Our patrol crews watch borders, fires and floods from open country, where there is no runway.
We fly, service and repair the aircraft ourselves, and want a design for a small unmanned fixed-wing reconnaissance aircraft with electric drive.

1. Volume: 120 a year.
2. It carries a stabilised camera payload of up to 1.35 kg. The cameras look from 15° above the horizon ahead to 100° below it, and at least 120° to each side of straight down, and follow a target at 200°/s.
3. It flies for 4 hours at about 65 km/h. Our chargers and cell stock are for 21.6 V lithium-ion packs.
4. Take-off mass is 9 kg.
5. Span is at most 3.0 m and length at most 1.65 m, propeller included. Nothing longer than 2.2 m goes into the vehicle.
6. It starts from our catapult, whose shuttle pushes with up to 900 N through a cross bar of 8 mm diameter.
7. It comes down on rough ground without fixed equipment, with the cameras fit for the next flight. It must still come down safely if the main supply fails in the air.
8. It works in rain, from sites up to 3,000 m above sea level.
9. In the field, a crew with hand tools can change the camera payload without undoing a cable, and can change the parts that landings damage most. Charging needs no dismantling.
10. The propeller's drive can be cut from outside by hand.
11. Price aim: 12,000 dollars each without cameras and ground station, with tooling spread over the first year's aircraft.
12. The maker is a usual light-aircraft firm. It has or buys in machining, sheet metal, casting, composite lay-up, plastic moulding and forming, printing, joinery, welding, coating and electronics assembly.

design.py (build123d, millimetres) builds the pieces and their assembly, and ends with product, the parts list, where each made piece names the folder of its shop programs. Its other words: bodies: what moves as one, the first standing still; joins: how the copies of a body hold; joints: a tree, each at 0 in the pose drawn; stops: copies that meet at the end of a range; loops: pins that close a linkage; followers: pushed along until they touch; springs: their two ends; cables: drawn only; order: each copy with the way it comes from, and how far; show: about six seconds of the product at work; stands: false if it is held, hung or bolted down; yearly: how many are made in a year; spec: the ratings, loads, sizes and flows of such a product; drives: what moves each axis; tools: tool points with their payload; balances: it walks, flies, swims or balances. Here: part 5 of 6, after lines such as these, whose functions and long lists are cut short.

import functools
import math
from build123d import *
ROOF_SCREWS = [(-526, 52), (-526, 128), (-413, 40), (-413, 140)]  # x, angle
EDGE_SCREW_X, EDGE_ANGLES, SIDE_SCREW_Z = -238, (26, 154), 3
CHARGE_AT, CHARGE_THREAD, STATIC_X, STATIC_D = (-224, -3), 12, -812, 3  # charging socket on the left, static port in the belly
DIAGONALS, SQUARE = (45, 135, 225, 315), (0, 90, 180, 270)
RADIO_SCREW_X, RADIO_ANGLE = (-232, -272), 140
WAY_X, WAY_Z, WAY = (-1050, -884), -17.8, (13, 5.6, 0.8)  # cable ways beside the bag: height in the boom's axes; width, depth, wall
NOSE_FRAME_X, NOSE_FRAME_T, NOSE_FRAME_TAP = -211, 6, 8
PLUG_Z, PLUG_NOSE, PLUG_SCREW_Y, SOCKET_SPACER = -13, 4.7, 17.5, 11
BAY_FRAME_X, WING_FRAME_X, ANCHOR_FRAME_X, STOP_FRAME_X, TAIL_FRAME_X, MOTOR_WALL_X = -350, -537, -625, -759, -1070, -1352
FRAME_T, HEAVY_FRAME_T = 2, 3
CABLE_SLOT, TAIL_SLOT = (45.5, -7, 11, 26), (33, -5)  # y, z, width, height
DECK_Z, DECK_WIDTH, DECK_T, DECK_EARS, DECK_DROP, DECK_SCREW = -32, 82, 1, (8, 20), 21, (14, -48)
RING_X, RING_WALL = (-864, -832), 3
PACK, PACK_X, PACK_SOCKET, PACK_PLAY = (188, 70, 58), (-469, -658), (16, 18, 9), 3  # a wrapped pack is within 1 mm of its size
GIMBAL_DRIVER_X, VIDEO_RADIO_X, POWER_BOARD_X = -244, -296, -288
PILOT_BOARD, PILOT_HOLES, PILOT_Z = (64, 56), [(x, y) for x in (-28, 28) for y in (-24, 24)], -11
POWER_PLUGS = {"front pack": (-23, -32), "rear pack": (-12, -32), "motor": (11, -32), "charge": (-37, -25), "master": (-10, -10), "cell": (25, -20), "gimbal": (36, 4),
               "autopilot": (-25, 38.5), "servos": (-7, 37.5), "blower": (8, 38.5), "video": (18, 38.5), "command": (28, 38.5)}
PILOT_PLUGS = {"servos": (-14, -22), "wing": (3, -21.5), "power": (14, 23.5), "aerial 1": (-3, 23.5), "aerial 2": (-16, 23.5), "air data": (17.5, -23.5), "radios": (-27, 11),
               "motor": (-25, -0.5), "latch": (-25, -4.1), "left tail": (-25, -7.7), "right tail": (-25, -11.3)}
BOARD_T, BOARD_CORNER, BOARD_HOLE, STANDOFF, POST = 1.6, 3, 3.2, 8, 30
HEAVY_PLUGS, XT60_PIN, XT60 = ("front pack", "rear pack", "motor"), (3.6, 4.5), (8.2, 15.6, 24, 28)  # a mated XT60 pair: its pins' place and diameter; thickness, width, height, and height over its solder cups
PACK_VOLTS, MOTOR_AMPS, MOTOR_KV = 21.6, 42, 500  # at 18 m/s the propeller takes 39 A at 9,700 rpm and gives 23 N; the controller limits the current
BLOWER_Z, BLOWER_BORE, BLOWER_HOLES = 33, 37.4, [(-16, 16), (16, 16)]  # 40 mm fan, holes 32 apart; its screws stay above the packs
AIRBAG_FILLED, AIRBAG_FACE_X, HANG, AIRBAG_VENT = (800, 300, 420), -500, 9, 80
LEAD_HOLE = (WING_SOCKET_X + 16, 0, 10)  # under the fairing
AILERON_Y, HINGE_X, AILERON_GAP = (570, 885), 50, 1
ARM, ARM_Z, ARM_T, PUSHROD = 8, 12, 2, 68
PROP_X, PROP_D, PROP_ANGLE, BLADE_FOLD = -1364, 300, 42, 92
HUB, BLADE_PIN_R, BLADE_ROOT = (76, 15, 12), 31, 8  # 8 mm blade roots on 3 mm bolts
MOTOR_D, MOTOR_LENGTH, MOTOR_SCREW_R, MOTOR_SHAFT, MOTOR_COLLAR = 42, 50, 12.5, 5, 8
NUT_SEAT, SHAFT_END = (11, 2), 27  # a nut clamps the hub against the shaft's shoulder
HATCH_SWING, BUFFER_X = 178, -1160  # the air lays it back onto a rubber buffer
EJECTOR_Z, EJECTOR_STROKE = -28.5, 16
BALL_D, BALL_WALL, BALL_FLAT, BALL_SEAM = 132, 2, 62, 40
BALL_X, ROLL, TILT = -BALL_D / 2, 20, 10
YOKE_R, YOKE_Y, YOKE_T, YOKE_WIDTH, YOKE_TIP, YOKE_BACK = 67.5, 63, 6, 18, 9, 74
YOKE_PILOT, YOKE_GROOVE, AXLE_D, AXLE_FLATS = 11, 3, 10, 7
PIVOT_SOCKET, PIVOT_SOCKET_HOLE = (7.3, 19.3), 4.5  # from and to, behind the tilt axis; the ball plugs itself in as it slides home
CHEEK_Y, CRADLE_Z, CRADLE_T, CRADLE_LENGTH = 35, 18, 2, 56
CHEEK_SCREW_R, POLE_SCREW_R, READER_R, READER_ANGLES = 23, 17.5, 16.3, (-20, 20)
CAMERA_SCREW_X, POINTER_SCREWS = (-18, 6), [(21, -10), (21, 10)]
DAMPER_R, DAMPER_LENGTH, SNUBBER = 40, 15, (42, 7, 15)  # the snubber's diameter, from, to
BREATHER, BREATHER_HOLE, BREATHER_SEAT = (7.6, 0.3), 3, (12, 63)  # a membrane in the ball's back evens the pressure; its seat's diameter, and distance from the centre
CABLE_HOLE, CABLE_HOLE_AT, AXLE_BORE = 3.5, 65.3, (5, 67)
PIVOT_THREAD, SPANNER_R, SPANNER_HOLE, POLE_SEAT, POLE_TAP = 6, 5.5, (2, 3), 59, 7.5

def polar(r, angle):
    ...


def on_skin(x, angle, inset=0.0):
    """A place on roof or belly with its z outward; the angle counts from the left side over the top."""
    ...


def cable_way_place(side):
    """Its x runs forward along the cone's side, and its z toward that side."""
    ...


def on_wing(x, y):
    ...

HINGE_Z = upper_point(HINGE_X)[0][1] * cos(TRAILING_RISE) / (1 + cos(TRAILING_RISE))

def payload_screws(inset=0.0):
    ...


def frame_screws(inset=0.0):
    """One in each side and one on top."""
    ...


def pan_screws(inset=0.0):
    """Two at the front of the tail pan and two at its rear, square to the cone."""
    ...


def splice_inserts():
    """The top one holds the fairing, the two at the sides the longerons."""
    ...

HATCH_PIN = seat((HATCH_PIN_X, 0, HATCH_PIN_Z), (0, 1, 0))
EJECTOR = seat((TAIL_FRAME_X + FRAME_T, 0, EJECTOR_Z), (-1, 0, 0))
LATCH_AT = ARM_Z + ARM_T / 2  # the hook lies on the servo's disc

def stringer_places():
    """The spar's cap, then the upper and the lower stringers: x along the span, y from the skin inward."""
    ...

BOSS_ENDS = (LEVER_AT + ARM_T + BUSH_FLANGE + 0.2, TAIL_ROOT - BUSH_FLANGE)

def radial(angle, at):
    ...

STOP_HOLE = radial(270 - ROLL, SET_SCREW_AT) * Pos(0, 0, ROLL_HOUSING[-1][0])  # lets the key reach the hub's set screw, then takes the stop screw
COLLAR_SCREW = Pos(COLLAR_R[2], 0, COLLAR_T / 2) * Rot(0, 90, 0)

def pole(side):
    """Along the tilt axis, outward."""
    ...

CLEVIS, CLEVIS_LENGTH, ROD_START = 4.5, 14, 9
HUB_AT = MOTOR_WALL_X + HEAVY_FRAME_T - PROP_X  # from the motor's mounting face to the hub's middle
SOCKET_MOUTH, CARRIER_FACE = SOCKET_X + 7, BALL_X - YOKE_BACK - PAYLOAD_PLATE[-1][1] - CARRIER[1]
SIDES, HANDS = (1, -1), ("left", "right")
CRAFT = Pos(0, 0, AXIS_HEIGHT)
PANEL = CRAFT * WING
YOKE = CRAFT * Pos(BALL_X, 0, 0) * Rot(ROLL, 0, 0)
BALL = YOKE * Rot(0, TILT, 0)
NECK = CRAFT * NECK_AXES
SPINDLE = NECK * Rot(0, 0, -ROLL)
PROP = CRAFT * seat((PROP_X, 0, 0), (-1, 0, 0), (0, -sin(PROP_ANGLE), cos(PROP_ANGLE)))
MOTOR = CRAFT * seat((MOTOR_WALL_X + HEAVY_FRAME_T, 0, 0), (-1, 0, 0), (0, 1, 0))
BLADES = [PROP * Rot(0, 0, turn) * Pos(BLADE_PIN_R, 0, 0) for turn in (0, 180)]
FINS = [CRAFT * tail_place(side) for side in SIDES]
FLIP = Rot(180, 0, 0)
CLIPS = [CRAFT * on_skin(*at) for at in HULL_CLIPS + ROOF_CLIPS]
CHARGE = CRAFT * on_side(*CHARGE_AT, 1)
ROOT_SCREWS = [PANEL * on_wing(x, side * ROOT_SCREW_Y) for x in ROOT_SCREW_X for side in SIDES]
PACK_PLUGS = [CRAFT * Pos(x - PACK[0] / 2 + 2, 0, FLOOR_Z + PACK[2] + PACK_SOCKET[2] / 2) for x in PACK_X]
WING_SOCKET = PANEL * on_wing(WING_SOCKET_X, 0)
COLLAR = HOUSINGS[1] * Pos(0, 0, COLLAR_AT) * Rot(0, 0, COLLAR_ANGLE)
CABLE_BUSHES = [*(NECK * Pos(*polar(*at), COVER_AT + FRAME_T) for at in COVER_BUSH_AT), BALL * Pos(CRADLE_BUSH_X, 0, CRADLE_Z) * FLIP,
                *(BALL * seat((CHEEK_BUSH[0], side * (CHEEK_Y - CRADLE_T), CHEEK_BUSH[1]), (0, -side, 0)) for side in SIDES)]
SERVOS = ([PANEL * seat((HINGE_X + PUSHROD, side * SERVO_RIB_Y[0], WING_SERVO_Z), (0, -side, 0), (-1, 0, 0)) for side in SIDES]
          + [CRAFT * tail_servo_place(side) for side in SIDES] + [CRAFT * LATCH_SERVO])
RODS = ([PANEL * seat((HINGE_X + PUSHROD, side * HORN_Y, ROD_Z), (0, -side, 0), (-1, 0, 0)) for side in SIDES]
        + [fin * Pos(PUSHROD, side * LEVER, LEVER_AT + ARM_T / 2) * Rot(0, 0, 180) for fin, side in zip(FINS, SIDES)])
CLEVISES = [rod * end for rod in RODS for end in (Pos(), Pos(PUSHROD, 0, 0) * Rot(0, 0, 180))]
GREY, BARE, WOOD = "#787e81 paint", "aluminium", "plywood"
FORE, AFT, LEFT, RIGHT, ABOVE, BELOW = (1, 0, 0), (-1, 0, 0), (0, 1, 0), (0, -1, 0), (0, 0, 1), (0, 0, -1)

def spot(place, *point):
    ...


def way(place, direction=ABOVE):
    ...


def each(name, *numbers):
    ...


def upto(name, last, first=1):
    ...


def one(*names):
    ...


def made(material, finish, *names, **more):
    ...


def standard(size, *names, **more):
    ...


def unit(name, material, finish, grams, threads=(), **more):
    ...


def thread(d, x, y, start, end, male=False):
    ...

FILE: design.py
SERVO = "sealed digital wing servo 30 x 10 x 35, 7.4 V, metal gears 300:1, 0.8 N m, position sensor"
OUTRUNNER = f"brushless outrunner motor 4250, {MOTOR_KV} KV, 22 V 900 W, shaft 8 stepped to M5, two shielded bearings"
PARACHUTE = "parachute 5 m2 with pilot chute, packed in its bag; on its riser a load-sensing ground release, 2 kN, that arms after 5 s under load and opens below 30 N"
ENCODER = "absolute magnetic encoder ring and reader 25, bore 17, 5 V"
ROLL_MOTOR, TILT_MOTOR = "frameless gimbal motor, stator 50, rotor bore 26, 12 V, 0.25 N m", "frameless gimbal motor, stator 40, rotor bore 17, 12 V, 0.1 N m"
ROLL_BEARING, SHIELD_BEARING, TILT_BEARING = "ball bearing 6804-2Z, 20 x 32 x 7", "ball bearing 6801-2Z, 12 x 21 x 5", "ball bearing 6700-2Z, 10 x 15 x 4"
CAMERA_TAPS = [thread(2.5, x, 0, CRADLE_Z, CRADLE_Z - 6) for x in CAMERA_SCREW_X]

PIECES = {
    **made("ASA", GREY, "Front hull", "Front roof", "Wing fairing", "Tail hull", "Tail roof", "Tail pan", "Parachute hatch", "Belly tray", "Leading edge", "Servo cover", "Left tip upper",
           "Right tip upper", "Left tip lower", "Right tip lower", "Tip plate", "Left aileron", "Right aileron", "Aileron fence", "Tail skin", "Tail cap"),
    **made("ASA", "dark grey plastic", "Wing block", "Servo bracket", "Controller cradle", "Front pan seat", "Rear pan seat", "Cable way"),
    **made("resin", GREY, "Nose shoulder", "Louvre", "Tail skid", "Tail spine", "Left saddle", "Right saddle", "Air scoop", "Aerial dome", "Airbag lid", "Hinge bracket", "Hinge leaf",
           "Pitot pod", "Left tail boss", "Right tail boss", "Left tail fairing", "Right tail fairing", "Ball shell", "Ball cap"),
    **made("resin", "dark grey plastic", "Splice ring", "Airbag box", "Hatch keeper", "Hatch horn", "Latch guide", "Lead guard", "Tail bridge", "Vent baffle"),
    **made("silicone", "black rubber", "Pole gasket"),
    **made("rubber EPDM", "black rubber", "Snubber"),
    **made("foam", "black foam", "Trim block"),
    **made("acetal (POM)", "white plastic", "Plunger"),
    **made("spring steel", "steel", "Ejector spring"),
    **made("plywood", GREY, "Upper skin", "Lower skin"),
    **made("plywood", WOOD, "Wing rib", "Servo rib", "Joint rib", "Stringer", "Spar cap", "Cove strip", "Inner tip rib", "Outer tip rib", "Aileron rib", "Tail rib"),
    **made("aluminium 6061-T6", GREY, "Left longeron", "Right longeron", "Tail longeron"),
    **made("aluminium 6061-T6", GREY, "Launch lug", "Aileron horn", "Motor wall", "Propeller hub", "Yoke"),
    **made("aluminium 6061-T6", GREY, "Pivot cap", threads=[thread(PIVOT_THREAD, 0, 0, 69, 75)]),
    **made("aluminium 6061-T6", BARE, "Nose frame", "Bay frame", "Wing frame", "Anchor frame", "Stop frame", "Tail frame", "Plug carrier", "Latch hook", "Tip joiner", "Tip tube",
           "Ejector tube", "Ejector cap", "Bolt sleeve"),
    **made("aluminium 6061-T6", "dark grey anodised aluminium", "Payload plate", "Tilt housing", "Roll cover"),
    **made("brass C360", "brass", "Balance collar"),
    **made("aluminium 7075-T6", "dark grey anodised aluminium", "Roll shaft", "Roll housing", "Rotor hub"),
    **made("aluminium 5052-H32", BARE, "Equipment deck", "Battery floor", "Pack hoop", "Drip hood", "Camera cradle"),
    **made("stainless steel 303", "stainless steel", "Tilt axle", threads=[thread(PIVOT_THREAD, 0, 0, 70.3, 75, True)]),
    **made("aluminium 7075-T6", BARE, "Tail shaft", "Tail lever", "Keel bar"),
    **made("aluminium 7075-T6", GREY, "Launch hook"),
    **made("aluminium 7075-T6", "anodised aluminium", "Spar"),  # seamless drawn tube that bears the wing's bending without the skins
    **made("stainless steel 304", "stainless steel", "Pitot tube"),
    **made("FR4", "green", "Power board", "Autopilot board"),
    **standard("ISO7380 M2.5x6", "Shoulder screw", "Frame screw", "Radio screw", "Roof screw", "Pan screw", "Clip screw", finish=GREY),
    **standard("ISO7380 M3x6", "Fairing screw", finish=GREY),
    **standard("ISO7380 M3x20", "Tip screw", "Payload screw", finish=GREY),
    **standard("ISO7380 M3x8", "Splice screw", finish=GREY),
    **standard("ISO7380 M3x10", "Scoop screw", finish=GREY),
    **standard("ISO10642 M2x8", "Shell screw", finish=GREY),
    **standard("TAPPING 2.2x6.5", "Root screw", "Edge screw", finish=GREY),
    **standard("ISO7380 M2.5x6", "Cheek screw", "Camera screw"),
    **standard("ISO7380 M2.5x8", "Lever screw", "Carrier screw"),
    **standard("ISO7380 M3x20", "Socket screw"),
    **standard("ISO4762 M2.5x5", "Plug screw"),
    **standard("ISO7380 M3x5", "Unit screw", "Board screw", "Deck spacer screw"),
    **standard("ISO7380 M3x6", "Spacer screw", "Deck screw", "Blower screw", "Bracket screw"),
    **standard("ISO7380 M4x6", "Damper screw"),
    **standard("ISO7380 M4x8", "Motor screw"),
    **standard("ISO7380 M5x12", "Wing bolt"),
    **standard("ISO4762 M2x4", "Pointer screw"),
    **standard("ISO4762 M2x5", "Latch screw", "Clevis screw"),
    **standard("ISO4762 M2x6", "Reader screw", "Cover screw"),
    **standard("ISO4762 M2x8", "Servo screw"),
    **standard("ISO4762 M2x10", "Wing servo screw"),
    **standard("ISO4762 M2.5x10", "Yoke screw"),
    **standard("ISO10642 M3x10", "Nose screw"),
    **standard("ISO4762 M3x16", "Lug screw"),
    **standard("ISO4762 M3x20", "Blade bolt"),
    **standard("ISO4762 M4x8", "Keel screw"),
    **standard("ISO4762 M4x12", "Stop screw"),
    **standard("ISO4762 M4x16", "Hook screw"),
    **standard("ISO4026 M3x4", "Rotor screw"),
    **standard("ISO4026 M3x8", "Collar screw"),
    **standard("ISO4026 M4x5", "Hub screw"),
    **standard("ISO4032 M2", "Clevis nut", "Servo nut"),
    **standard("CLINCH M3", "Deck nut"),
    **standard("ISO10511 M3", "Blade nut"),
    **standard("ISO7040 M5", "Propeller nut"),
    **standard("ISO7089 M5", "Propeller washer"),
    **standard("ISO4035 M6", "Whip nut"),
    **dict.fromkeys(("Shoulder insert", "Roof insert"), unit("brass threaded bush for bonding, M2.5 x 4", "brass", "brass", 0.2, [thread(2.5, 0, 0, 0, -4)])),
    "Saddle insert": unit("flanged brass threaded bush for bonding, M5 x 8", "brass", "brass", 1.6, [thread(5, 0, 0, 0, -8)]),
    "Splice insert": unit("brass threaded bush for bonding, M3 x 4", "brass", "brass", 0.2, [thread(3, 0, 0, 0, -4)]),
    **standard("INSERT M2.5x4", "Pan insert"),
    **standard("INSERT M3x4", "Block insert", "Bracket insert"),
    **standard("ISO2338 2x12", "Aileron pin"),
    **standard("ISO2338 3x12", "Payload pin"),
    **standard("ISO2338 3x24", "Keeper pin"),
    **standard("ISO2338 3x30", "Hatch pin"),
    **standard("ISO2338 4x12", "Hook pin"),
    **standard("ISO2338 6x60", "Wing dowel"),
    **{name: unit(f"hardened dowel pin {size}, steel, ISO 8734", "hardened steel, 60 HRC", "ground steel", grams)
       for name, size, grams in (("Roll stop pin", "3 m6 x 12", 0.67), ("Tilt stop pin", "4 m6 x 12", 1.2), ("Axle pin", "4 m6 x 16", 1.6))},
    **standard("ROD M2x50", "Pushrod"),
    **standard("MAGNET 3x2", "Magnet"),
    **standard("FOOT 10x5", "Stop pad", "Hatch buffer"),
    **standard("ORING 94x1.5", "Seam ring"),
    "Lever washer": unit("large washer DIN9021 M2.5", "stainless steel 304", "stainless steel", 0.3),
    "Spacer": unit("hexagon standoff M3 x 8, tapped through", "aluminium", BARE, 0.4, [thread(3, 0, 0, 0, STANDOFF)]),
    "Board post": unit("hexagon standoff M3 x 30, tapped through", "aluminium", BARE, 1.5, [thread(3, 0, 0, 0, POST)]),
    "Socket spacer": unit("plain spacer 6 x 3.2 x 11", "aluminium", BARE, 0.6),
    "Hinge bush": unit("sintered bronze bush 2 x 3.5 x 3", "sintered bronze", "brass", 0.13),
    "Cable clip": unit("nylon cable tie mount, tapped M2.5", "PA6", "black plastic", 0.3, [thread(2.5, 0, 0, 0, -5.4)]),
    "Potting": unit("silicone potting compound", "silicone", "black rubber", 0.25),
    "Lock nut": unit("lock nut KM2, M15 x 1", "steel", "steel", 10, [thread(15, 0, 0, 0, 5)]),
    "Clevis": unit("clevis M2", "aluminium", "dark grey anodised aluminium", 0.5, [thread(2, 0, 0, -ARM_T / 2 - 0.1, -2.5), {**thread(2, 0, 0, 0, 0), "from": [CLEVIS_LENGTH, 0, 0], "to": [7.5, 0, 0]}]),
    "Tail bush": unit("flanged plain bush 6 x 8 x 6, flange 12, plastic", "filled pa6 with solid lubricant", "dark grey plastic", 0.28),
    "Damper": unit("waisted rubber buffer 15 x 15, 55 Shore A, 57 N/mm, M4 stud and M4 socket", "rubber NR", "black rubber", 7.6, [thread(4, 0, 0, 0, 4), thread(4, 0, 0, DAMPER_LENGTH, DAMPER_LENGTH + 10, True)]),
    "Grommet": unit("oval rubber grommet 26 x 11, groove 2", "rubber EPDM", "black rubber", 0.4),
    "Wide grommet": unit("oval rubber grommet 26 x 11, groove 3", "rubber EPDM", "black rubber", 0.5),
    "Lead seal": unit("membrane grommet for a 10 mm hole", "rubber EPDM", "black rubber", 0.15),
    "Hose seal": unit("grommet for a 6 mm hole and a 3 mm hose", "rubber EPDM", "black rubber", 0.05),
    "Hoop pad": unit("self-adhesive flocked sponge strip, D section 12 x 3.6, 60 long", "foam", "black foam", 0.6),
    "Side pad": unit("self-adhesive flocked sponge strip, D section 12 x 2.7, 40 long", "foam", "black foam", 0.3),
    "Frame pad": unit("flocked sponge edge trim for 3 mm sheet, 20 long", "foam", "black foam", 0.3),
    "Cable bush": unit("nylon cable bush for a 5 mm hole, bore 4", "PA6", "black plastic", 0.03),
    "Centre bush": unit("nylon cable bush for a 12 mm hole, bore 11", "PA6", "black plastic", 0.08),
    "Shaft plug": unit("silicone cable insert for an 8 mm bore, two leads of 1.8", "silicone", "black rubber", 0.2),
    "Axle plug": unit("silicone cable insert for a 5 mm bore, one lead of 1.8", "silicone", "black rubber", 0.08),
    "Breather": unit("self-adhesive waterproof membrane vent 7.6 x 0.3 on a polyester backing, 240 ml/min at 7 kPa", "PET", "white plastic", 0.02),
    "Roll seal": unit("low-friction lip seal 22 x 28 x 4", "rubber NBR", "black rubber", 1.5),
    "Tilt seal": unit("low-friction lip seal 10 x 14 x 3", "rubber NBR", "black rubber", 0.4),
    "Roll bearing outer": unit(ROLL_BEARING, "bearing steel 100Cr6", "steel", 11),
    "Roll bearing inner": unit(ROLL_BEARING, "bearing steel 100Cr6", "steel", 7),
    "Rear bearing outer": unit(SHIELD_BEARING, "bearing steel 100Cr6", "steel", 3.8),
    "Rear bearing inner": unit(SHIELD_BEARING, "bearing steel 100Cr6", "steel", 2.2),
    "Wave washer": unit("wave washer 20.6 x 17.4, free height 1.8, 20 N at its fitted 1", "spring steel", "steel", 0.15),
    "Tilt bearing outer": unit(TILT_BEARING, "bearing steel 100Cr6", "steel", 1.2),
    "Tilt bearing inner": unit(TILT_BEARING, "bearing steel 100Cr6", "steel", 0.8),
    "Roll stator": unit(ROLL_MOTOR, "steel", "copper", 83),
    "Roll rotor": unit(ROLL_MOTOR, "steel", "steel", 32.5),
    "Tilt stator": unit(TILT_MOTOR, "steel", "copper", 60),
    "Tilt rotor": unit(TILT_MOTOR, "steel", "steel", 22),
    "Encoder ring": unit(ENCODER, "steel", "blackened steel", 7),
    "Encoder reader": unit(ENCODER, "plastic", "black plastic", 3, [thread(2, *polar(READER_R, a), 0, 5) for a in READER_ANGLES]),
    "Day camera": unit("full-HD zoom camera block, 12 V 3 W", "aluminium", "black paint", 110, CAMERA_TAPS),
    "Thermal camera": unit("uncooled thermal camera core 640 x 512 with lens, 12 V 1.5 W", "aluminium", "black paint", 75, CAMERA_TAPS),
    "Pointer": unit("laser pointer module 830 nm, 12 V 0.5 W", "aluminium", "black paint", 15),
    "Ball gyro": unit("three-axis gyro module, 5 V", "plastic", "black plastic", 2),
    "Tilt driver": unit("one-axis brushless driver node with encoder, gyro and serial bus inputs, 12 V 2 A", "plastic", "black plastic", 5),
    "Video switch": unit("two-camera video switch and serialiser with a switched 12 V outlet", "plastic", "black plastic", 5),
    "Day window": unit("glass window 32 x 2", "glass", "#3a4044 plastic", 4),
    "Thermal window": unit("germanium window 26 x 2", "glass", "#3a4044 plastic", 5.5),
    "Pointer window": unit("glass window 9 x 2", "glass", "#3a4044 plastic", 0.3),
    "Servo": unit(SERVO, "aluminium", "black plastic", 24),
    "Servo arm": unit(SERVO, "aluminium", "black plastic", 1),
    "Servo disc": unit(SERVO, "aluminium", "black plastic", 2, [thread(2, 0, side * 6, LATCH_AT, LATCH_AT - 3) for side in SIDES]),
    "Motor stator": unit(OUTRUNNER, "steel", "copper", 125, [thread(4, *polar(MOTOR_SCREW_R, a), 0, -7) for a in DIAGONALS]),
    "Motor bell": unit(OUTRUNNER, "steel", "blackened steel", 85, [thread(MOTOR_SHAFT, 0, 0, SHAFT_END, HUB_AT + HUB[2] / 2 - NUT_SEAT[1] - 0.5, True)]),
    "Blade": unit("folding carbon propeller blade 12 x 10, cambered, for 13,000 rpm, root 8, pin 3", "carbon fibre", "#5c6164 paint", 8),
    "Motor controller": unit("sealed brushless speed controller with brake, current limit and sockets for its leads, 6S 60 A", "aluminium", "black plastic", 55),
    "Gimbal driver": unit("gimbal controller with one motor stage, encoder input, serial bus and 12 V payload outlet, 9 to 26 V 5 A", "aluminium", "black paint", 30),
    "Video radio": unit("video encoder, recorder and digital transmitter, 12 V 9 W", "aluminium", BARE, 95),
    "Command radio": unit("backup command radio modem, 12 V 2 W", "aluminium", "black paint", 30, [thread(2.5, side * (RADIO_SCREW_X[0] - RADIO_SCREW_X[1]) / 2, 0, 0, -6.5) for side in SIDES]),
    "Whip aerial": unit("whip aerial 100 mm with M6 bulkhead socket", "plastic", GREY, 10, [thread(6, 0, 0, 0, -8, True)]),
    "Satellite aerial": unit("satellite receiver with 15 mm patch aerial and compass, 5 V", "ceramic", "beige plastic", 5),
    "Command aerial": unit("self-adhesive film dipole aerial 110 x 12", "plastic", "black plastic", 2),
    "Airspeed sensor": unit("air data module, differential pressure sensor and ported barometer, 5 V", "plastic", "black plastic", 4),
    "Static port": unit("flush static port with a barb for 2 mm bore hose", "aluminium", GREY, 0.2),
    "Hose coupling": unit("quick coupling for 2 mm bore hose", "plastic", "white plastic", 1.5),
    "Battery pack": unit("lithium-ion pack 6S5P of 18650 cells, 21.6 V 17.5 Ah, with protection, balancer and thermistor", "plastic", "blue plastic", 1500),
    "Backup cell": unit("lithium polymer pack 3S, 11.1 V 450 mAh 30 C, with protection, balancer and thermistor", "plastic", "blue plastic", 42),
    "Battery plug": unit("XT60 plug, 60 A", "plastic", "yellow plastic", 4),
    "Battery strap": unit("hook-and-loop strap 20 wide", "fabric", "black fabric", 5, flexible=True),
    **dict.fromkeys(("Arming socket", "Master socket"), unit("two-pole panel socket with 3.5 mm contacts, 60 A", "plastic", "yellow plastic", 5)),
    **dict.fromkeys(("Arming plug", "Master plug"), unit("link plug with a finger grip, two poles with 3.5 mm contacts, 60 A", "plastic", "#4b5053 plastic", 4)),
    "Charge socket": unit("keyed two-pole panel socket M12 with sealing cap, 12 A", "plastic", GREY, 6, [thread(CHARGE_THREAD, 0, 0, 0, -16, True)]),
    "Charge nut": unit("panel nut M12 x 1", "plastic", "black plastic", 0.3, [thread(CHARGE_THREAD, 0, 0, 0, 3)]),
    "Board socket": unit("XT60 connector, board half, 60 A", "plastic", "yellow plastic", 3),
    "Board plug": unit("XT60 connector, cable half, 60 A", "plastic", "yellow plastic", 3.5),
    "Payload socket": unit("keyed 20-pole blind-mate socket, floats 1 mm, 3 A", "plastic", "black plastic", 4),
    "Payload plug": unit("keyed 20-pole blind-mate plug with flange, 3 A", "plastic", "black plastic", 4),
    "Pivot socket": unit("sealed 6-pole nano-circular socket, 1 A a pole", "stainless steel", "steel", 0.6),
    "Pivot plug": unit("sealed 6-pole nano-circular plug, 1 A a pole", "stainless steel", "steel", 0.3),
    "Fairing socket": unit("sealed keyed 12-pole latching socket, 1 A", "plastic", "white plastic", 2),
    "Fairing plug": unit("sealed keyed 12-pole latching plug, 1 A", "plastic", "white plastic", 2),
    "Wing socket": unit("sealed keyed 6-pole socket, 5 A", "plastic", "green plastic", 3),
    "Wing plug": unit("sealed keyed 6-pole plug, 5 A", "plastic", "green plastic", 3),
    "Blower": unit("high-pressure axial fan 40 x 40 x 28, 12 V 31 W, 2.3 kPa", "plastic", "black plastic", 57),
    "Airbag": unit("landing airbag {} x {} x {}, folded; ".format(*AIRBAG_FILLED) + f"wedge of {HANG} degrees with its face centred at station {-AIRBAG_FACE_X}, check flap, "
                   f"two {AIRBAG_VENT} mm vent flaps that open at 2.5 kPa", "nylon fabric", "orange fabric", 95),
    "Parachute": unit(PARACHUTE, "nylon fabric", "orange fabric", 450),
    "Ground release": unit(PARACHUTE, "stainless steel", "stainless steel", 20),
}


def glued(base, *others):
    return [[base, other, "glue"] for other in others]


def held(how, base, *others):
    return [[base, other, how] for other in others]


def half(name, count, k):
    """The copies of one side, where each side has count."""
    return upto(name, (k + 1) * count, k * count + 1)


FRONT_FRAMES = one("Nose frame", "Bay frame", "Wing frame", "Anchor frame", "Stop frame", "Splice ring")
TAIL_FRAMES = one("Splice ring", "Tail frame", "Motor wall")
WING_RIBS = upto("Wing rib", 12) + upto("Servo rib", 4) + each("Joint rib", 1, 3)
SERVO_SCREWS = upto("Wing servo screw", 4) + upto("Servo screw", 6)
TIP_RIBS = [[f"Joint rib-{2 * k + 2}", f"Inner tip rib-{k + 1}", f"Outer tip rib-{k + 1}"] for k in (0, 1)]

JOINS = [
    *glued("Front hull-1", *FRONT_FRAMES, *one("Left longeron", "Right longeron", "Keel bar", "Belly tray", "Static port"), *upto("Louvre", 2), *upto("Vent baffle", 2)),
    *glued("Keel bar-1", *one("Bay frame", "Wing frame")), *glued("Launch hook-1", "Hook pin-1"), *glued("Nose frame-1", "Payload pin-1"), *glued("Front roof-1", "Command aerial-1"),
    *glued("Left longeron-1", *FRONT_FRAMES, "Left saddle-1", "Master socket-1"),
    *glued("Right longeron-1", *FRONT_FRAMES, "Right saddle-1", "Arming socket-1"),
    *glued("Tail hull-1", *TAIL_FRAMES, *upto("Tail longeron", 2), *upto("Cable way", 2), *one("Hinge bracket", "Front pan seat", "Rear pan seat")),
    *glued("Tail pan-1", "Tail skid-1"), *glued("Tail skid-1", "Hatch buffer-1"),
    *glued("Tail roof-1", *TAIL_FRAMES, *upto("Tail longeron", 2), *one("Tail spine", "Left tail boss", "Right tail boss", "Left tail fairing", "Right tail fairing", "Tail bridge", "Lead guard",
                                                                       "Controller cradle")),
    *glued("Tail bridge-1", *one("Left tail boss", "Right tail boss")),
    *glued("Motor wall-1", *upto("Tail longeron", 2)),
    *glued("Battery floor-1", *one("Bay frame", "Wing frame", "Anchor frame", "Stop frame", "Pack hoop")),
    *glued("Stop frame-1", *upto("Stop pad", 2), "Airspeed sensor-1", "Drip hood-1"), *glued("Pack hoop-1", "Hoop pad-1", *upto("Side pad", 2)), *glued("Wing frame-1", *upto("Frame pad", 2)),
    *held("solder", "Power board-1", *upto("Board socket", 3)),
    *glued("Bay frame-1", "Backup cell-1"), *glued("Controller cradle-1", "Motor controller-1"),  # on hook-and-loop pads
    *glued("Wing fairing-1", "Air scoop-1", "Fairing socket-1", *upto("Aerial dome", 2), *upto("Satellite aerial", 2)),
    *glued("Nose shoulder-1", *upto("Shoulder insert", 4)),
    *glued("Left saddle-1", "Saddle insert-1"), *glued("Right saddle-1", "Saddle insert-2"),
    *glued("Splice ring-1", *upto("Splice insert", 3)),
    *held("press", "Wing block-1", *upto("Block insert", 2)),  # knurled and melted in
    *held("press", "Front pan seat-1", *half("Pan insert", 2, 0)), *held("press", "Rear pan seat-1", *half("Pan insert", 2, 1)),  # knurled and melted in

    *held("press", "Servo bracket-1", *upto("Bracket insert", 2)),  # knurled and melted in
    *held("press", "Equipment deck-1", *upto("Deck nut", 12)),
    *glued("Airbag box-1", *one("Bay frame", "Wing frame", "Airbag"), *each("Magnet", 1, 2), *upto("Roof insert", 4)),
    *glued("Airbag lid-1", *each("Magnet", 3, 4)),
    ["Magnet-1", "Magnet-3", "magnet"], ["Magnet-2", "Magnet-4", "magnet"],
    *glued("Parachute hatch-1", *one("Parachute", "Hinge leaf", "Hatch keeper", "Hatch horn")), *glued("Hatch keeper-1", "Keeper pin-1"), *glued("Hinge bracket-1", "Hatch pin-1"),
    *glued("Ejector tube-1", "Tail frame-1", "Ejector cap-1"), *glued("Splice ring-1", "Latch guide-1"),
    *([f"{name} socket-1", f"{name} plug-1", "press"] for name in ("Arming", "Master", "Wing", "Payload", "Fairing")),  # sprung contacts, pulled by hand
    *([f"{name} socket-{n}", f"{name} plug-{n}", "press"] for name, count in (("Board", 3), ("Pivot", 2)) for n in range(1, count + 1)),  # sprung contacts
    *glued("Lower skin-1", *one("Upper skin", "Spar", "Wing block", "Pitot pod"), *WING_RIBS, *upto("Cove strip", 2), *upto("Leading edge", 2), *upto("Stringer", 5, 4)),
    *glued("Lower skin-1", *upto("Servo cover", 2)),  # taped on
    *glued("Upper skin-1", *one("Wing block", "Wing socket", "Hose coupling", "Spar cap", "Lead seal", "Hose seal"), *WING_RIBS, *upto("Cove strip", 2), *upto("Leading edge", 2), *upto("Stringer", 3)),
    *glued("Spar-1", "Wing block-1", "Spar cap-1", *WING_RIBS[:-2]),
    *([stringer, rib, "glue"] for stringer in upto("Stringer", 5) for rib in upto("Wing rib", 5) + upto("Wing rib", 11, 7)),
    *glued("Wing block-1", *upto("Wing dowel", 2), *upto("Bolt sleeve", 2)), *glued("Pitot pod-1", "Pitot tube-1"),
    *held("press", "Roll housing-1", "Roll seal-1"), *glued("Roll housing-1", "Roll stator-1", "Snubber-1", "Roll bearing outer-1"),
    *held("press", "Roll shaft-1", *one("Roll bearing inner", "Rear bearing inner")), *glued("Roll shaft-1", "Encoder ring-1"), *held("press", "Roll shaft-1", "Shaft plug-1"),
    *glued("Rotor hub-1", "Roll rotor-1", "Roll stop pin-1"), *glued("Yoke-1", *upto("Potting", 2), *upto("Pivot socket", 2)),
    *glued("Tilt housing-1", "Tilt stator-1"), *glued("Tilt axle-1", "Tilt rotor-1"), *glued("Tilt axle-2", "Encoder ring-2", "Axle pin-1"), *glued("Tilt housing-2", "Tilt stop pin-1"),
    *glued("Roll cover-1", *upto("Cable bush", 2), "Centre bush-1"), *glued("Camera cradle-1", "Ball gyro-1", *upto("Cable bush", 5, 3)),
    *glued("Thermal camera-1", "Tilt driver-1"), *glued("Day camera-1", "Video switch-1"),
    *glued("Ball shell-1", *one("Day window", "Thermal window", "Pointer window", "Breather")),
    # thread lock, where screws turn or shake
    *([f"Clevis-{n}", f"Clevis screw-{n}", "glue"] for n in range(1, len(CLEVISES) + 1)),
    *([screw, nut, "glue"] for screw, nut in zip(SERVO_SCREWS, upto("Servo nut", 10))),
    *glued("Motor stator-1", *upto("Motor screw", 4)), *glued("Propeller hub-1", "Hub screw-1"), *glued("Servo disc-1", *upto("Latch screw", 2)), *glued("Keel bar-1", "Keel screw-1"),
    *glued("Launch hook-1", *upto("Hook screw", 2)), *glued("Launch lug-1", *half("Lug screw", 2, 0)), *glued("Launch lug-2", *half("Lug screw", 2, 1)),
    *glued("Payload plate-1", *upto("Damper", 4)), *([f"Damper-{n}", f"Damper screw-{n}", "glue"] for n in range(1, 5)),
    *glued("Tilt housing-1", *half("Shell screw", 4, 0)), *glued("Tilt housing-2", *half("Shell screw", 4, 1)),  # it seals these threads too
    *glued("Roll shaft-1", "Lock nut-1", *upto("Yoke screw", 4)), *glued("Rotor hub-1", "Rotor screw-1"), *glued("Roll housing-1", "Stop screw-1"),
    *glued("Balance collar-1", "Collar screw-1"), *glued("Payload plate-1", *upto("Carrier screw", 2)), *glued("Plug carrier-1", *upto("Plug screw", 2)),
    *([f"{piece}-{n}", f"{fastener}-{n}", "glue"] for piece, fastener in (("Tail shaft", "Lever screw"), ("Tilt axle", "Pivot cap")) for n in (1, 2)),
]
for k, hand in enumerate(("Left", "Right")):
    n = k + 1
    JOINS += [
        *held("tie", f"Battery strap-{n}", "Battery pack-2", "Battery floor-1"),
        *held("press", f"Battery pack-{n}", f"Battery plug-{n}"),  # sprung contacts, pulled by hand
        *glued(f"{hand} tip lower-1", f"{hand} tip upper-1", f"Tip plate-{n}", *TIP_RIBS[k]), *glued(f"{hand} tip upper-1", f"Tip plate-{n}", *TIP_RIBS[k]),
        *glued(f"Tip joiner-{n}", *TIP_RIBS[k][:2]), *glued(f"Tip tube-{n}", *TIP_RIBS[k]),
        *glued(f"{hand} aileron-1", *half("Aileron rib", 4, k), f"Aileron horn-{n}", *half("Aileron fence", 2, k)),
        *glued(f"Aileron rib-{4 * k + 1}", f"Hinge bush-{2 * k + 1}"), *glued(f"Aileron rib-{4 * k + 4}", f"Hinge bush-{2 * k + 2}"),
        *glued(f"Wing rib-{6 * k + 5}", f"Aileron pin-{2 * k + 1}"), *glued(f"Wing rib-{6 * k + 6}", f"Aileron pin-{2 * k + 2}"),
        *glued(f"Tail skin-{n}", *half("Tail rib", 3, k), f"Tail cap-{n}"), *glued(f"Tail shaft-{n}", *half("Tail rib", 3, k)),
        *glued(f"{hand} tail boss-1", *half("Tail bush", 2, k)),
        *held("press", f"Tilt housing-{n}", f"Tilt seal-{n}"), *glued(f"Tilt housing-{n}", f"Tilt bearing outer-{n}"),
        *glued(f"Tilt axle-{n}", f"Tilt bearing inner-{n}", f"Pivot plug-{n}"), *held("press", f"Tilt axle-{n}", f"Axle plug-{n}"),
    ]

SURFACES = [f"{hand} {surface}" for surface in ("aileron", "tail") for hand in HANDS]
BODIES = {
    "airframe": ["Front hull-1"],
    "yoke": [*one("Yoke", "Roll shaft", "Rotor hub", "Roll rotor", "Rotor screw", "Roll stop pin", "Lock nut", "Tilt rotor", "Shaft plug", "Axle pin", "Roll bearing inner", "Rear bearing inner"),
             *upto("Encoder ring", 2), *upto("Axle plug", 2), *upto("Yoke screw", 4), *upto("Tilt axle", 2), *upto("Pivot cap", 2), *upto("Tilt bearing inner", 2),
             *upto("Potting", 2), *upto("Pivot socket", 2), *upto("Pivot plug", 2)],
    "ball": [*one("Ball shell", "Ball cap", "Seam ring", "Camera cradle", "Day camera", "Thermal camera", "Pointer", "Ball gyro", "Tilt stator", "Day window", "Thermal window", "Pointer window", "Breather"),
             *upto("Tilt housing", 2), *upto("Tilt seal", 2), *upto("Tilt bearing outer", 2), *upto("Cheek screw", 6), *upto("Camera screw", 4), *upto("Pointer screw", 2),
             *upto("Shell screw", 8), *upto("Cable bush", 5, 3), "Encoder reader-2", *each("Reader screw", 3, 4), "Tilt stop pin-1", *upto("Pole gasket", 2),
             *one("Tilt driver", "Video switch", "Balance collar", "Collar screw")],
    "propeller": [*one("Propeller hub", "Motor bell", "Hub screw", "Propeller washer", "Propeller nut"), *upto("Blade bolt", 2), *upto("Blade nut", 2)],
    "blade 1": ["Blade-1"], "blade 2": ["Blade-2"],
    "latch": [*one("Servo disc", "Latch hook"), *upto("Latch screw", 2)],
    "hatch": one("Parachute hatch", "Hinge leaf", "Hatch keeper", "Keeper pin", "Hatch horn", "Parachute", "Ground release"),
    "ejector": ["Plunger-1"],
    **{f"{hand} aileron": [f"{hand.title()} aileron-1", f"Aileron horn-{k + 1}", *half("Aileron rib", 4, k), *half("Aileron fence", 2, k), *half("Hinge bush", 2, k)] for k, hand in enumerate(HANDS)},
    **{f"{hand} tail": [*(f"{name}-{k + 1}" for name in ("Tail skin", "Tail cap", "Tail shaft", "Tail lever", "Lever washer", "Lever screw")), *half("Tail rib", 3, k)] for k, hand in enumerate(HANDS)},
    **{f"{surface} servo": [f"Servo arm-{k + 1}"] for k, surface in enumerate(SURFACES)},
    **{f"{surface} rod": [f"Pushrod-{k + 1}", *half("Clevis", 2, k), *half("Clevis nut", 2, k), *half("Clevis screw", 2, k)] for k, surface in enumerate(SURFACES)},
}


def hinge(name, on, place, axis=ABOVE, moves=None, **more):
    return {"name": name, "type": "hinge", "on": on, "moves": moves or name, "at": spot(place), "axis": way(place, axis), **more}


THROW = 20
JOINTS = [
    # roll and tilt have the controller's ranges; their stop pins meet only at about 165 degrees each way from level
    hinge("roll", "airframe", NECK * Pos(0, 0, 20), BELOW, "yoke", range=[-135 - ROLL, 135 - ROLL]),
    hinge("tilt", "yoke", YOKE, LEFT, "ball", range=[-20 - TILT, 115 - TILT]),
    *(hinge(f"{hand} aileron", "airframe", PANEL * Pos(HINGE_X, side * sum(AILERON_Y) / 2, HINGE_Z), LEFT, range=[-THROW, THROW]) for hand, side in zip(HANDS, SIDES)),
    *(hinge(f"{hand} tail", "airframe", fin * Pos(0, 0, sum(BOSS_ENDS) / 2), (0, 0, side), range=[-THROW, THROW]) for hand, fin, side in zip(HANDS, FINS, SIDES)),
    hinge("propeller", "airframe", MOTOR, BELOW),
    *(hinge(f"blade {k + 1}", "propeller", place, RIGHT, range=[0, BLADE_FOLD], holds_by="load") for k, place in enumerate(BLADES)),
    hinge("latch", "airframe", SERVOS[4], range=[0, 90]),
    hinge("hatch", "airframe", CRAFT * HATCH_PIN, range=[0, HATCH_SWING], after={"latch": 90}, lifted=True, holds_by=["Latch hook-1", "Keeper pin-1"]),
    {"name": "ejector", "type": "slide", "on": "airframe", "moves": "ejector", "at": spot(CRAFT * EJECTOR), "axis": list(FORE), "range": [0, EJECTOR_STROKE]},
    *(hinge(f"{surface} servo", "airframe", servo) for surface, servo in zip(SURFACES, SERVOS)),
    *(hinge(f"{surface} rod", f"{surface} servo", rod) for surface, rod in zip(SURFACES, RODS)),
]
LOOPS = [{"between": [f"{surface} rod", surface], "at": spot(rod, PUSHROD, 0, 0), "axis": way(rod)} for surface, rod in zip(SURFACES, RODS)]
DRIVES = [
    {"joint": "roll", "by": ["Roll stator-1", "Roll rotor-1"], "rated": 0.25, "peak": 0.7, "speed": 240},
    {"joint": "tilt", "by": ["Tilt stator-1", "Tilt rotor-1"], "rated": 0.1, "peak": 0.28, "speed": 240},
    *({"joint": surface, "by": [f"Servo-{k + 1}", f"Servo arm-{k + 1}"], "rated": 0.3, "peak": peak, "speed": 280} for k, (surface, peak) in enumerate(zip(SURFACES, (0.95, 0.95, 1.1, 1.1)))),
    {"joint": "propeller", "by": ["Motor stator-1", "Motor bell-1"], "rated": 0.7, "peak": 0.78, "speed": 58000},
    {"joint": "latch", "by": ["Servo-5", "Servo disc-1"], "rated": 0.25, "peak": 0.8, "speed": 400},
]


def put(copies, source=None, travel=20, **more):
    return {"put": [copies] if isinstance(copies, str) else copies, **({"from": list(source), "travel": travel} if source else {}), **more}


def driven(name, places, first=1, travel=20):
    """One step for each screw or insert, along its own axis."""
    return [put(f"{name}-{first + k}", way(place), travel) for k, place in enumerate(places)]


def group(name, *steps):
    return {"group": name, "steps": list(steps)}


def servo_steps(k, output):
    return [put([f"Servo-{k + 1}", output], way(SERVOS[k]), 40), put(SERVO_SCREWS[2 * k:2 * k + 2], way(SERVOS[k])), put(half("Servo nut", 2, k), way(SERVOS[k], BELOW), 5)]


def rod_group(k):
    return group(f"pushrod {k + 1}", put(f"Pushrod-{k + 1}"),
                 *(put(f"{name}-{2 * k + n}", way(RODS[k], end)) for name in ("Clevis nut", "Clevis") for n, end in ((1, AFT), (2, FORE))))


def rod_steps(k):
    return [put(f"@pushrod {k + 1}", ABOVE), put(half("Clevis screw", 2, k), way(RODS[k]), 10)]


def tail_linkage(k):
    """The pushrod goes onto the servo's arm, and the lever into the pushrod."""
    return [put(f"@pushrod {k + 3}", AFT), put(f"Tail lever-{k + 1}", AFT), put(half("Clevis screw", 2, k + 2), way(FINS[k]), 10)]


def side_steps(k):
    """What is built aside for one side: aileron, tip, tail panel and tilt pivot."""
    n, hand, out, fin = k + 1, HANDS[k], (0, SIDES[k], 0), way(FINS[k])
    inward, pivot = (0, -SIDES[k], 0), way(YOKE, (0, -SIDES[k], 0))
    ribs = half("Aileron rib", 4, k)
    return {
        "aileron": group(f"{hand} aileron", put(f"{hand.title()} aileron-1"), put(ribs[2:], out, 140), put(ribs[:2], inward, 80), put(f"Hinge bush-{2 * k + 1}", inward), put(f"Hinge bush-{2 * k + 2}", out),
                         put(f"Aileron horn-{n}", ABOVE), put(half("Aileron fence", 2, k), ABOVE)),
        "tip": group(f"{hand} tip", put(f"Tip tube-{n}"), put(TIP_RIBS[k], inward, 270), put(f"Tip joiner-{n}", BELOW), put(f"{hand.title()} tip lower-1", BELOW), put(f"{hand.title()} tip upper-1", ABOVE, 30),
                     put(f"Tip plate-{n}", out)),
        "panel": group(f"{hand} panel", put(f"Tail shaft-{n}"), put(half("Tail rib", 3, k), fin, 210), put(f"Tail skin-{n}", fin, 210), put(f"Tail cap-{n}", fin)),
        "boss": group(f"{hand} boss", put(f"{hand.title()} tail boss-1"), put(f"Tail bush-{2 * k + 1}", way(FINS[k], BELOW)), put(f"Tail bush-{2 * k + 2}", fin)),
        "axle": group(f"{hand} axle", put(f"Tilt axle-{n}"), put(f"Axle plug-{n}", pivot), put(("Tilt rotor-1", "Encoder ring-2")[k], pivot),
                      *([put("Axle pin-1", way(YOKE, FORE))] if k else []), put([f"Tilt bearing outer-{n}", f"Tilt bearing inner-{n}"], way(YOKE, out), 30)),
        "pivot": group(f"{hand} pivot", put(f"Tilt housing-{n}"), put(f"Tilt seal-{n}", pivot, 30),  # the seal goes over the axle's flats on a fitting sleeve
                       put(("Tilt stator-1", "Tilt stop pin-1")[k], pivot, 30), put(f"@{hand} axle", pivot, 45), put(f"Pole gasket-{n}", way(YOKE, out)),
                       put(f"Pivot plug-{n}", AFT, 10), *([put("Balance collar-1", way(YOKE, out), 40), put("Collar screw-1", way(COLLAR * COLLAR_SCREW))] if k else [])),
    }


ASIDE = [side_steps(k) for k in (0, 1)]
ORDER = [
    # frames and equipment: the floor's slots and tenons place the frames
    put("Battery floor-1"), put("Wing frame-1", path=[[0, 0, -2], [210, 0, 0]]), put(upto("Frame pad", 2), BELOW, 10),
    group("deck", put("Equipment deck-1"), put(upto("Deck nut", 8), BELOW), put(each("Deck nut", 9, 10), FORE, 10), put(each("Deck nut", 11, 12), AFT, 10),
          put([*one("Gimbal driver", "Video radio"), *upto("Board post", 4)], ABOVE, 40), put(upto("Deck spacer screw", 4), BELOW), put([*upto("Unit screw", 6), *upto("Socket spacer", 2)], ABOVE, 40),
          put("Payload socket-1", ABOVE), put(upto("Socket screw", 2), ABOVE, 25), group("power board", put("Power board-1"), put(upto("Board socket", 3), ABOVE)),
          put("@power board", ABOVE), put(upto("Board screw", 4) + upto("Board plug", 3), ABOVE), put("Bay frame-1", AFT), put(upto("Deck screw", 2), AFT),
          put("Nose frame-1", FORE), put([*upto("Nose screw", 2), "Payload pin-1"], FORE)),
    put("@deck", FORE),
    group("autopilot", put("Stop frame-1"), put([*upto("Spacer", 4), "Airspeed sensor-1"], AFT), put(upto("Spacer screw", 4), FORE), put("Autopilot board-1", AFT), put(upto("Board screw", 8, 5), AFT),
          put(upto("Stop pad", 2) + upto("Grommet", 2), FORE), put("Drip hood-1", ABOVE)),
    put("@autopilot", AFT),
    group("keel", put("Keel bar-1"), put("Anchor frame-1", AFT), put("Keel screw-1", AFT)), put("@keel", BELOW, 70), put(upto("Wide grommet", 6), AFT),
    group("left longeron", put("Left longeron-1"), put("Master socket-1", RIGHT)), put("@left longeron", LEFT, 30),
    group("right longeron", put("Right longeron-1"), put("Arming socket-1", LEFT)), put("@right longeron", RIGHT, 30),
    group("splice", put("Splice ring-1"), *driven("Splice insert", splice_inserts()), *servo_steps(4, "Servo disc-1"), put("Latch guide-1", AFT)),
    put("@splice", AFT, 70), put("Splice screw-1", LEFT), put("Splice screw-2", RIGHT),
    group("hull", put("Front hull-1"), put("Static port-1", ABOVE), put("Vent baffle-1", RIGHT), put("Vent baffle-2", LEFT),
          *driven("Cable clip", [place * FLIP for place in CLIPS[:6]]), *driven("Clip screw", CLIPS[:6])),
    put("@hull", BELOW, 90), *driven("Frame screw", frame_screws()[:2]), put("Charge socket-1", way(CHARGE)), put("Charge nut-1", way(CHARGE, BELOW)),
    group("hook", put("Launch hook-1"), put("Hook pin-1", ABOVE)), put(["Belly tray-1", "@hook"], BELOW), put(upto("Launch lug", 2), BELOW), put(upto("Lug screw", 4) + upto("Hook screw", 2), ABOVE, 110),
    group("hoop", put("Pack hoop-1"), put("Hoop pad-1", BELOW), put("Side pad-1", RIGHT), put("Side pad-2", LEFT)), put(["@hoop", "Backup cell-1"], ABOVE, 100),
    group("airbag box", put("Airbag box-1"), put(each("Magnet", 1, 2), ABOVE), *driven("Roof insert", [on_skin(*at) for at in ROOF_SCREWS])), put("@airbag box", ABOVE, 50),
    put("Blower-1", ABOVE, 50), *(put(f"Blower screw-{k + 1}", path=[[9, 0, 0], [0, y, z]]) for k, (y, z) in enumerate(BLOWER_HOLES)),
    # tail cone
    *(rod_group(k) for k in range(4)),
    group("tail servos", put("Servo bracket-1"), put(upto("Bracket insert", 2), FORE), *servo_steps(2, "Servo arm-3"), *servo_steps(3, "Servo arm-4"), *tail_linkage(0), *tail_linkage(1)),
    group("ejector", put("Ejector tube-1"), put("Ejector spring-1", FORE, 65), put("Plunger-1", FORE, 40), put("Ejector cap-1", FORE)),
    group("boom", put("Tail longeron-1"), put(one("Tail frame", "Motor wall"), RIGHT), put("Tail longeron-2", RIGHT), put(each("Grommet", 3, 4), FORE), put(one("Motor stator", "Motor bell"), FORE, 30),
          put(upto("Motor screw", 4), AFT), put("@tail servos", AFT), put(upto("Bracket screw", 2), FORE), put("@ejector", FORE, 70)),
    put("@boom", AFT, 40),
    group("hatch", put("Parachute hatch-1"), put("Hatch keeper-1", ABOVE, 50), put("Keeper pin-1", FORE), put("Hinge leaf-1", BELOW), put("Hinge bracket-1", AFT), put("Hatch pin-1", LEFT, 40)),
    *(group(f"{end} seat", put(f"{end.title()} pan seat-1"), *driven("Pan insert", pan_screws()[2 * k:2 * k + 2], 2 * k + 1)) for k, end in enumerate(("front", "rear"))),
    group("tail hull", put("Tail hull-1"), put(["@front seat", "@rear seat"], ABOVE, 50), put("Cable way-1", RIGHT), put("Cable way-2", LEFT), put("@hatch", BELOW, 40), put("Hatch horn-1", ABOVE, 50)),
    put("@tail hull", BELOW, 90), put("Latch hook-1", ABOVE, 110, turn={"at": spot(SERVOS[4]), "axis": way(SERVOS[4]), "angle": 90}), put(upto("Latch screw", 2), AFT),
    put(one("Parachute", "Ground release"), ABOVE, 110),  # in use the canopy is packed into its bag on the open hatch
    ASIDE[0]["panel"], ASIDE[1]["panel"], ASIDE[0]["boss"], ASIDE[1]["boss"],
    group("tail roof", put("Tail roof-1"), put(one("Tail spine", "Left tail fairing", "Right tail fairing"), ABOVE), put(one("Tail bridge", "Lead guard", "Controller cradle"), BELOW, 40),
          *(put(f"@{hand} boss", way(fin), 40) for hand, fin in zip(HANDS, FINS))),
    put("@tail roof", ABOVE, 90), *(put(f"@{hand} panel", way(fin), 45) for hand, fin in zip(HANDS, FINS)),
    *driven("Lever washer", [fin * FLIP for fin in FINS], travel=10), *driven("Lever screw", [fin * FLIP for fin in FINS], travel=10),
    put("Motor controller-1", BELOW, 70),  # through the pan's opening, where its leads are plugged in
    group("tail pan", put("Tail pan-1"), put("Tail skid-1", BELOW), put("Hatch buffer-1", BELOW)),
    put("@tail pan", BELOW, 40), *driven("Pan screw", pan_screws()),
    # front roof
    group("roof", put("Front roof-1"), put("Whip aerial-1", ABOVE), put("Whip nut-1", BELOW), put("Command radio-1", way(on_skin(0, RADIO_ANGLE), BELOW)),
          put(upto("Radio screw", 2), way(on_skin(0, RADIO_ANGLE))), put(["Command aerial-1", *each("Cable clip", 7, 8)], BELOW), put(each("Clip screw", 7, 8), ABOVE)),
    put("@roof", ABOVE, 50), put("Frame screw-3", ABOVE), *driven("Roof screw", [on_skin(*at) for at in ROOF_SCREWS]), *driven("Edge screw", [on_skin(0, a) for a in EDGE_ANGLES]),
    put("Louvre-1", LEFT), put("Louvre-2", RIGHT),
    group("left saddle", put("Left saddle-1"), put("Saddle insert-1", ABOVE)), group("right saddle", put("Right saddle-1"), put("Saddle insert-2", ABOVE)), put(["@left saddle", "@right saddle"], path=[[-2, 0, 0], [0, 0, 30]]),
    # the payload is built and wired on the bench
    group("rotor", put("Rotor hub-1"), put("Roll rotor-1", AFT, 30), put("Roll stop pin-1", way(SPINDLE * radial(90 - ROLL, 0)))),
    group("roll cover", put("Roll cover-1"), put("Encoder reader-1", FORE), put([*each("Reader screw", 1, 2), *upto("Cable bush", 2), "Centre bush-1"], AFT), put("Wave washer-1", FORE)),
    group("roll drive", put("Roll housing-1"), put(one("Roll seal", "Snubber"), FORE), put(one("Roll bearing outer", "Roll bearing inner"), AFT, 50), put("Roll shaft-1", FORE, 65), put("Shaft plug-1", FORE),
          put("@rotor", AFT, 50), put("Roll stator-1", AFT, 40), put("Encoder ring-1", AFT), put("Lock nut-1", AFT), put("Rotor screw-1", way(SPINDLE, RIGHT), 22), put("Stop screw-1", way(NECK * STOP_HOLE)),
          put(one("Rear bearing outer", "Rear bearing inner"), AFT), put("@roll cover", AFT), put(upto("Cover screw", 4), AFT),
          group("payload plate", put("Payload plate-1"), put(upto("Damper", 4), FORE)), put("@payload plate", AFT, 30), put(upto("Damper screw", 4), FORE),
          put("Plug carrier-1", AFT), put([*upto("Carrier screw", 2), "Payload plug-1"], AFT), put(upto("Plug screw", 2), AFT)),
    group("shoulder", put("Nose shoulder-1"), *driven("Shoulder insert", [on_skin(0, a) for a in DIAGONALS])),
    ASIDE[0]["axle"], ASIDE[0]["pivot"], ASIDE[1]["axle"], ASIDE[1]["pivot"],
    group("ball shell", put("Ball shell-1"), put("Breather-1", path=[way(BALL, (BREATHER_SEAT[1], 0, 0)), way(BALL, (0, BALL_D / 2, 0))]), put(one("Day window", "Thermal window", "Pointer window"), way(BALL, FORE))),
    group("ball cap", put("Ball cap-1"), put("Seam ring-1", way(BALL, RIGHT))),
    group("ball", put("Camera cradle-1"), *driven("Cable bush", CABLE_BUSHES[2:], first=3, travel=10), put("Encoder reader-2", way(BALL, RIGHT)), put(each("Reader screw", 3, 4), way(BALL, LEFT), 10),
          put("@right pivot", way(BALL, RIGHT)), put(half("Cheek screw", 3, 1), way(BALL, LEFT), 10), put("@left pivot", way(BALL, LEFT)), put(half("Cheek screw", 3, 0), way(BALL, RIGHT), 10),
          put(one("Day camera", "Thermal camera"), way(BALL, BELOW), 50), put(upto("Camera screw", 4), way(BALL)), put(one("Tilt driver", "Video switch"), way(BALL, AFT)),
          put(one("Pointer", "Ball gyro"), way(BALL)), put(upto("Pointer screw", 2), way(BALL)),
          put("@ball shell", way(BALL, RIGHT), 120), put(half("Shell screw", 4, 1), way(BALL, RIGHT)), put("@ball cap", way(BALL, LEFT), 45), put(half("Shell screw", 4, 0), way(BALL, LEFT))),
    group("payload", put("@roll drive"), put("@shoulder", FORE, 45), put("Yoke-1", FORE), put(upto("Yoke screw", 4), FORE), put(upto("Pivot socket", 2), FORE, 30),
          put(upto("Potting", 2), in_place="poured"),  # over the yoke's own two leads, which end in these sockets
          put("@ball", FORE, 90), put("Pivot cap-1", way(YOKE, LEFT)), put("Pivot cap-2", way(YOKE, RIGHT))),
    put("@payload", FORE, 90), *driven("Payload screw", payload_screws(), travel=25), *driven("Shoulder screw", [on_skin(0, a) for a in DIAGONALS]),
    # recovery gear and packs
    put("Airbag-1", ABOVE, 50), group("airbag lid", put("Airbag lid-1"), put(each("Magnet", 3, 4), BELOW)), put("@airbag lid", ABOVE),
    put("Trim block-1", path=[[-300, 0, 0], [0, 0, 110]]), put("Battery pack-1", path=[[-PACK[0], 0, 0], [0, 0, 110]]), put("Battery pack-2", ABOVE, 110),
    put(upto("Battery strap", 2), in_place="tied"), put(upto("Battery plug", 2), AFT, 10),
    # wing
    ASIDE[0]["aileron"], ASIDE[1]["aileron"], ASIDE[0]["tip"], ASIDE[1]["tip"],
    group("wing block", put("Wing block-1"), put(upto("Block insert", 2) + upto("Bolt sleeve", 2), ABOVE), put(upto("Wing dowel", 2), FORE, 60)),
    *(group(f"{hand} servo", put(f"Servo rib-{2 * k + 1}"), *servo_steps(k, f"Servo arm-{k + 1}")) for k, hand in enumerate(HANDS)),
    group("pitot", put("Pitot pod-1"), put("Pitot tube-1", FORE, 40)),
    # the notches of spar cap and stringers space the ribs
    group("wing", put("Spar-1"), put("@wing block", ABOVE, 30), put([*upto("Wing rib", 12), *each("Servo rib", 2, 4)], ABOVE, 30), put(["@left servo", "@right servo"], ABOVE, 30),
          *(put(strip, way(place, RIGHT)) for strip, place in zip(["Spar cap-1", *upto("Stringer", 5)], stringer_places())), put("Joint rib-1", LEFT), put("Joint rib-3", RIGHT),
          put(upto("Leading edge", 2), FORE), put("Lower skin-1", BELOW), put(upto("Cove strip", 2), ABOVE), put(["@left aileron", "@right aileron"], ABOVE),
          put(each("Aileron pin", 2, 3), LEFT), put(each("Aileron pin", 1, 4), RIGHT), *rod_steps(0), *rod_steps(1), put("Upper skin-1", ABOVE, 30),
          put([*upto("Servo cover", 2), "@pitot"], BELOW), put(one("Wing socket", "Hose coupling"), ABOVE), put(one("Lead seal", "Hose seal"), way(on_wing(*LEAD_HOLE[:2]))),
          *driven("Root screw", ROOT_SCREWS)),
    put("@wing", path=[[-13, 0, 0], [0, 0, 60]]), put(upto("Wing bolt", 2), ABOVE), put("Wing plug-1", way(WING_SOCKET, AFT), 12),
    group("fairing", put("Wing fairing-1"), put([*upto("Satellite aerial", 2), "Air scoop-1"], ABOVE), put(upto("Aerial dome", 2), ABOVE), put("Fairing socket-1", BELOW),
          put("Fairing plug-1", AFT, 12)),  # plugged in with the fairing held above the wing
    put("@fairing", ABOVE, 50), put(["Fairing screw-1", *upto("Scoop screw", 2)], ABOVE),
    put("@left tip", LEFT, 110), put("@right tip", RIGHT, 110), put(upto("Tip screw", 2), BELOW),
    # propeller, and the two plugs last
    group("propeller", put("Propeller hub-1"), put(upto("Blade", 2), AFT), *driven("Blade bolt", [place * pole(1) for place in BLADES], travel=25), *driven("Blade nut", [place * pole(-1) for place in BLADES])),
    put("@propeller", AFT), put("Hub screw-1", way(PROP, LEFT)), put("Propeller washer-1", AFT), put("Propeller nut-1", AFT), put("Master plug-1", LEFT), put("Arming plug-1", RIGHT),
]


def lead(d, colour, *runs):
    """A cable through runs of points (body, place, points); a point's fourth item is the cable's direction there."""
    marks = [(body, Vector(spot(place, *point[:3])), way(place, point[3]) if len(point) > 3 else None) for body, place, points in runs for point in points]
    through = []
    for k, (body, at, heading) in enumerate(marks):
        steps = [(b[1] - a[1]).normalized() for a, b in zip(marks[max(k - 1, 0):k + 1], marks[max(k, 1):k + 2])]
        through.append([body, list(at), [round(v, 3) for v in Vector(heading or sum(steps, Vector())).normalized()]])
    return {"d": d, "finish": f"{colour} rubber", "through": through}


def inboard(d, colour, *points):
    return lead(d, colour, ("airframe", CRAFT, points))


def twin(*points):
    """A red and a black power core side by side; a point's fourth item is the red one's offset (x, y)."""
    return [inboard(4, colour, *((x + k * dx, y + k * dy, z, *more) for x, y, z, (dx, dy), *more in points)) for k, colour in ((1, "red"), (-1, "black"))]


def cores(cable, across, *colours):
    """The cable as separate cores that lie side by side across this direction."""
    shifts = [Vector(across).normalized() * cable["d"] * (k - (len(colours) - 1) / 2) for k in range(len(colours))]
    return [{**cable, "finish": f"{colour} rubber", "through": [[body, [round(v, 3) for v in Vector(at) + shift], heading] for body, at, heading in cable["through"]]} for colour, shift in zip(colours, shifts)]


def on_power(plug, height=7):
    return POWER_BOARD_X + POWER_PLUGS[plug][0], POWER_PLUGS[plug][1], DECK_Z + POST + BOARD_T + height


def on_pilot(plug, height=4):
    return STOP_FRAME_X - STANDOFF - BOARD_T - height, -PILOT_PLUGS[plug][0], PILOT_Z + PILOT_PLUGS[plug][1]


def in_slots(y, z, frames, heading=FORE):
    """Straight through the cable slot of each of these frames."""
    return [(x + FRAME_T / 2 + k * 4 * heading[0], y, z, heading) for x in frames for k in (-1, 1)]


def pack_lead(k, plug, frames, levels, to_wall, to_board):
    """Along the right wall; the levels are its heights at wing frame and bay frame."""
    x, _, top = spot(CRAFT.inverse() * PACK_PLUGS[k], -12, 0, 0)
    slots = [(*at[:3], (0, -2), FORE) for at in in_slots(-WALL_Y, levels[0], frames)]
    return twin((x, 0, top, (0, 3.5), AFT), *to_wall, *slots, (-470, -42, levels[0] - 3, (0, -2)), (-420, -44, levels[1], (0, -2)),
                *((*at[:3], (0, -2), FORE) for at in in_slots(-WALL_Y, levels[1], [BAY_FRAME_X])), *to_board, (*on_power(plug, XT60[3]), (0, XT60_PIN[0]), BELOW))


def past_bag(d, colour, side, rise, before, after):
    """Aft through the cable way of one side, this far above its middle."""
    through = [(x, -side * rise, (WAY[2] - WAY[1]) / 2, AFT) for x in (WAY_X[1] - WAY_X[0], 0)]
    return lead(d, colour, ("airframe", CRAFT, before), ("airframe", CRAFT * cable_way_place(side), through), ("airframe", CRAFT, after))


def motor_lead(k, start):
    """From the wing frame to the controller."""
    y, z = -WALL_Y + 4 * k - 2, -5.5 - 4.5 * k
    return past_bag(4, PAIR[k], -1, 0.6 - 4.1 * k, [*start, (-470, y - 4.5, -7), *in_slots(y, -13.5, SLOTTED[-2::-1], AFT), (-810, y, -15), (RING_X[0], -47, z + 2.5, (-1, 0, 0.25))],
                    [(TAIL_FRAME_X, -TAIL_SLOT[0] - 2, z - 2, (-1, 0.2, -0.3)), (-1100, -29, -16 - 5 * k), (-1130, -24 + 4 * k, -22), (-1166, -11 + 4 * k, -14), (-1176, -7 + 4 * k, 7), (CONTROLLER_ENDS[1], -7 + 4 * k, CONTROLLER_MIDDLE, AFT)])


def tail_lead(plug, side, rise, between, *ends):
    before = [(*on_pilot(plug, 9), AFT), *between, (RING_X[0], side * 47, rise - 4.5, (-1, side * 0.15, 0.25))]
    return cores(past_bag(1.2, "", side, rise, before, [(TAIL_FRAME_X, side * (TAIL_SLOT[0] + 1.5), rise - 5, (-1, -side * 0.2, -0.1)), *ends]), LEFT, *SERVO_CORES)


def payload_lead(y):
    """From the top of the payload's plug, in a bow that lets the dampers work."""
    x = CARRIER_FACE - 5
    return [(x, y, PLUG_Z + 4, ABOVE), (x - 1, y, -1), (x + 3.5, y, 4.5, FORE)]


def yoke_lead(side):
    """Through the roll shaft and along one arm of the yoke, to the socket behind its axle."""
    arc = [(*polar(YOKE_R + YOKE_GROOVE - 0.95, 180 - side * angle), 0) for angle in range(14, 66, 10)]
    return lead(1.8, "black", ("airframe", CRAFT, [*payload_lead(side * 1.5), (NOSE_FRAME_X + 5, side * 1.5, 0, FORE)]),
                ("yoke", YOKE, [(-84, side * 1.2, 0, FORE), (-75, side * 1.2, 0, FORE), (-69.2, side * 7, 0, (0.1, side, 0)), *arc, (-PIVOT_SOCKET[1], side * CABLE_HOLE_AT, 0, FORE)]))
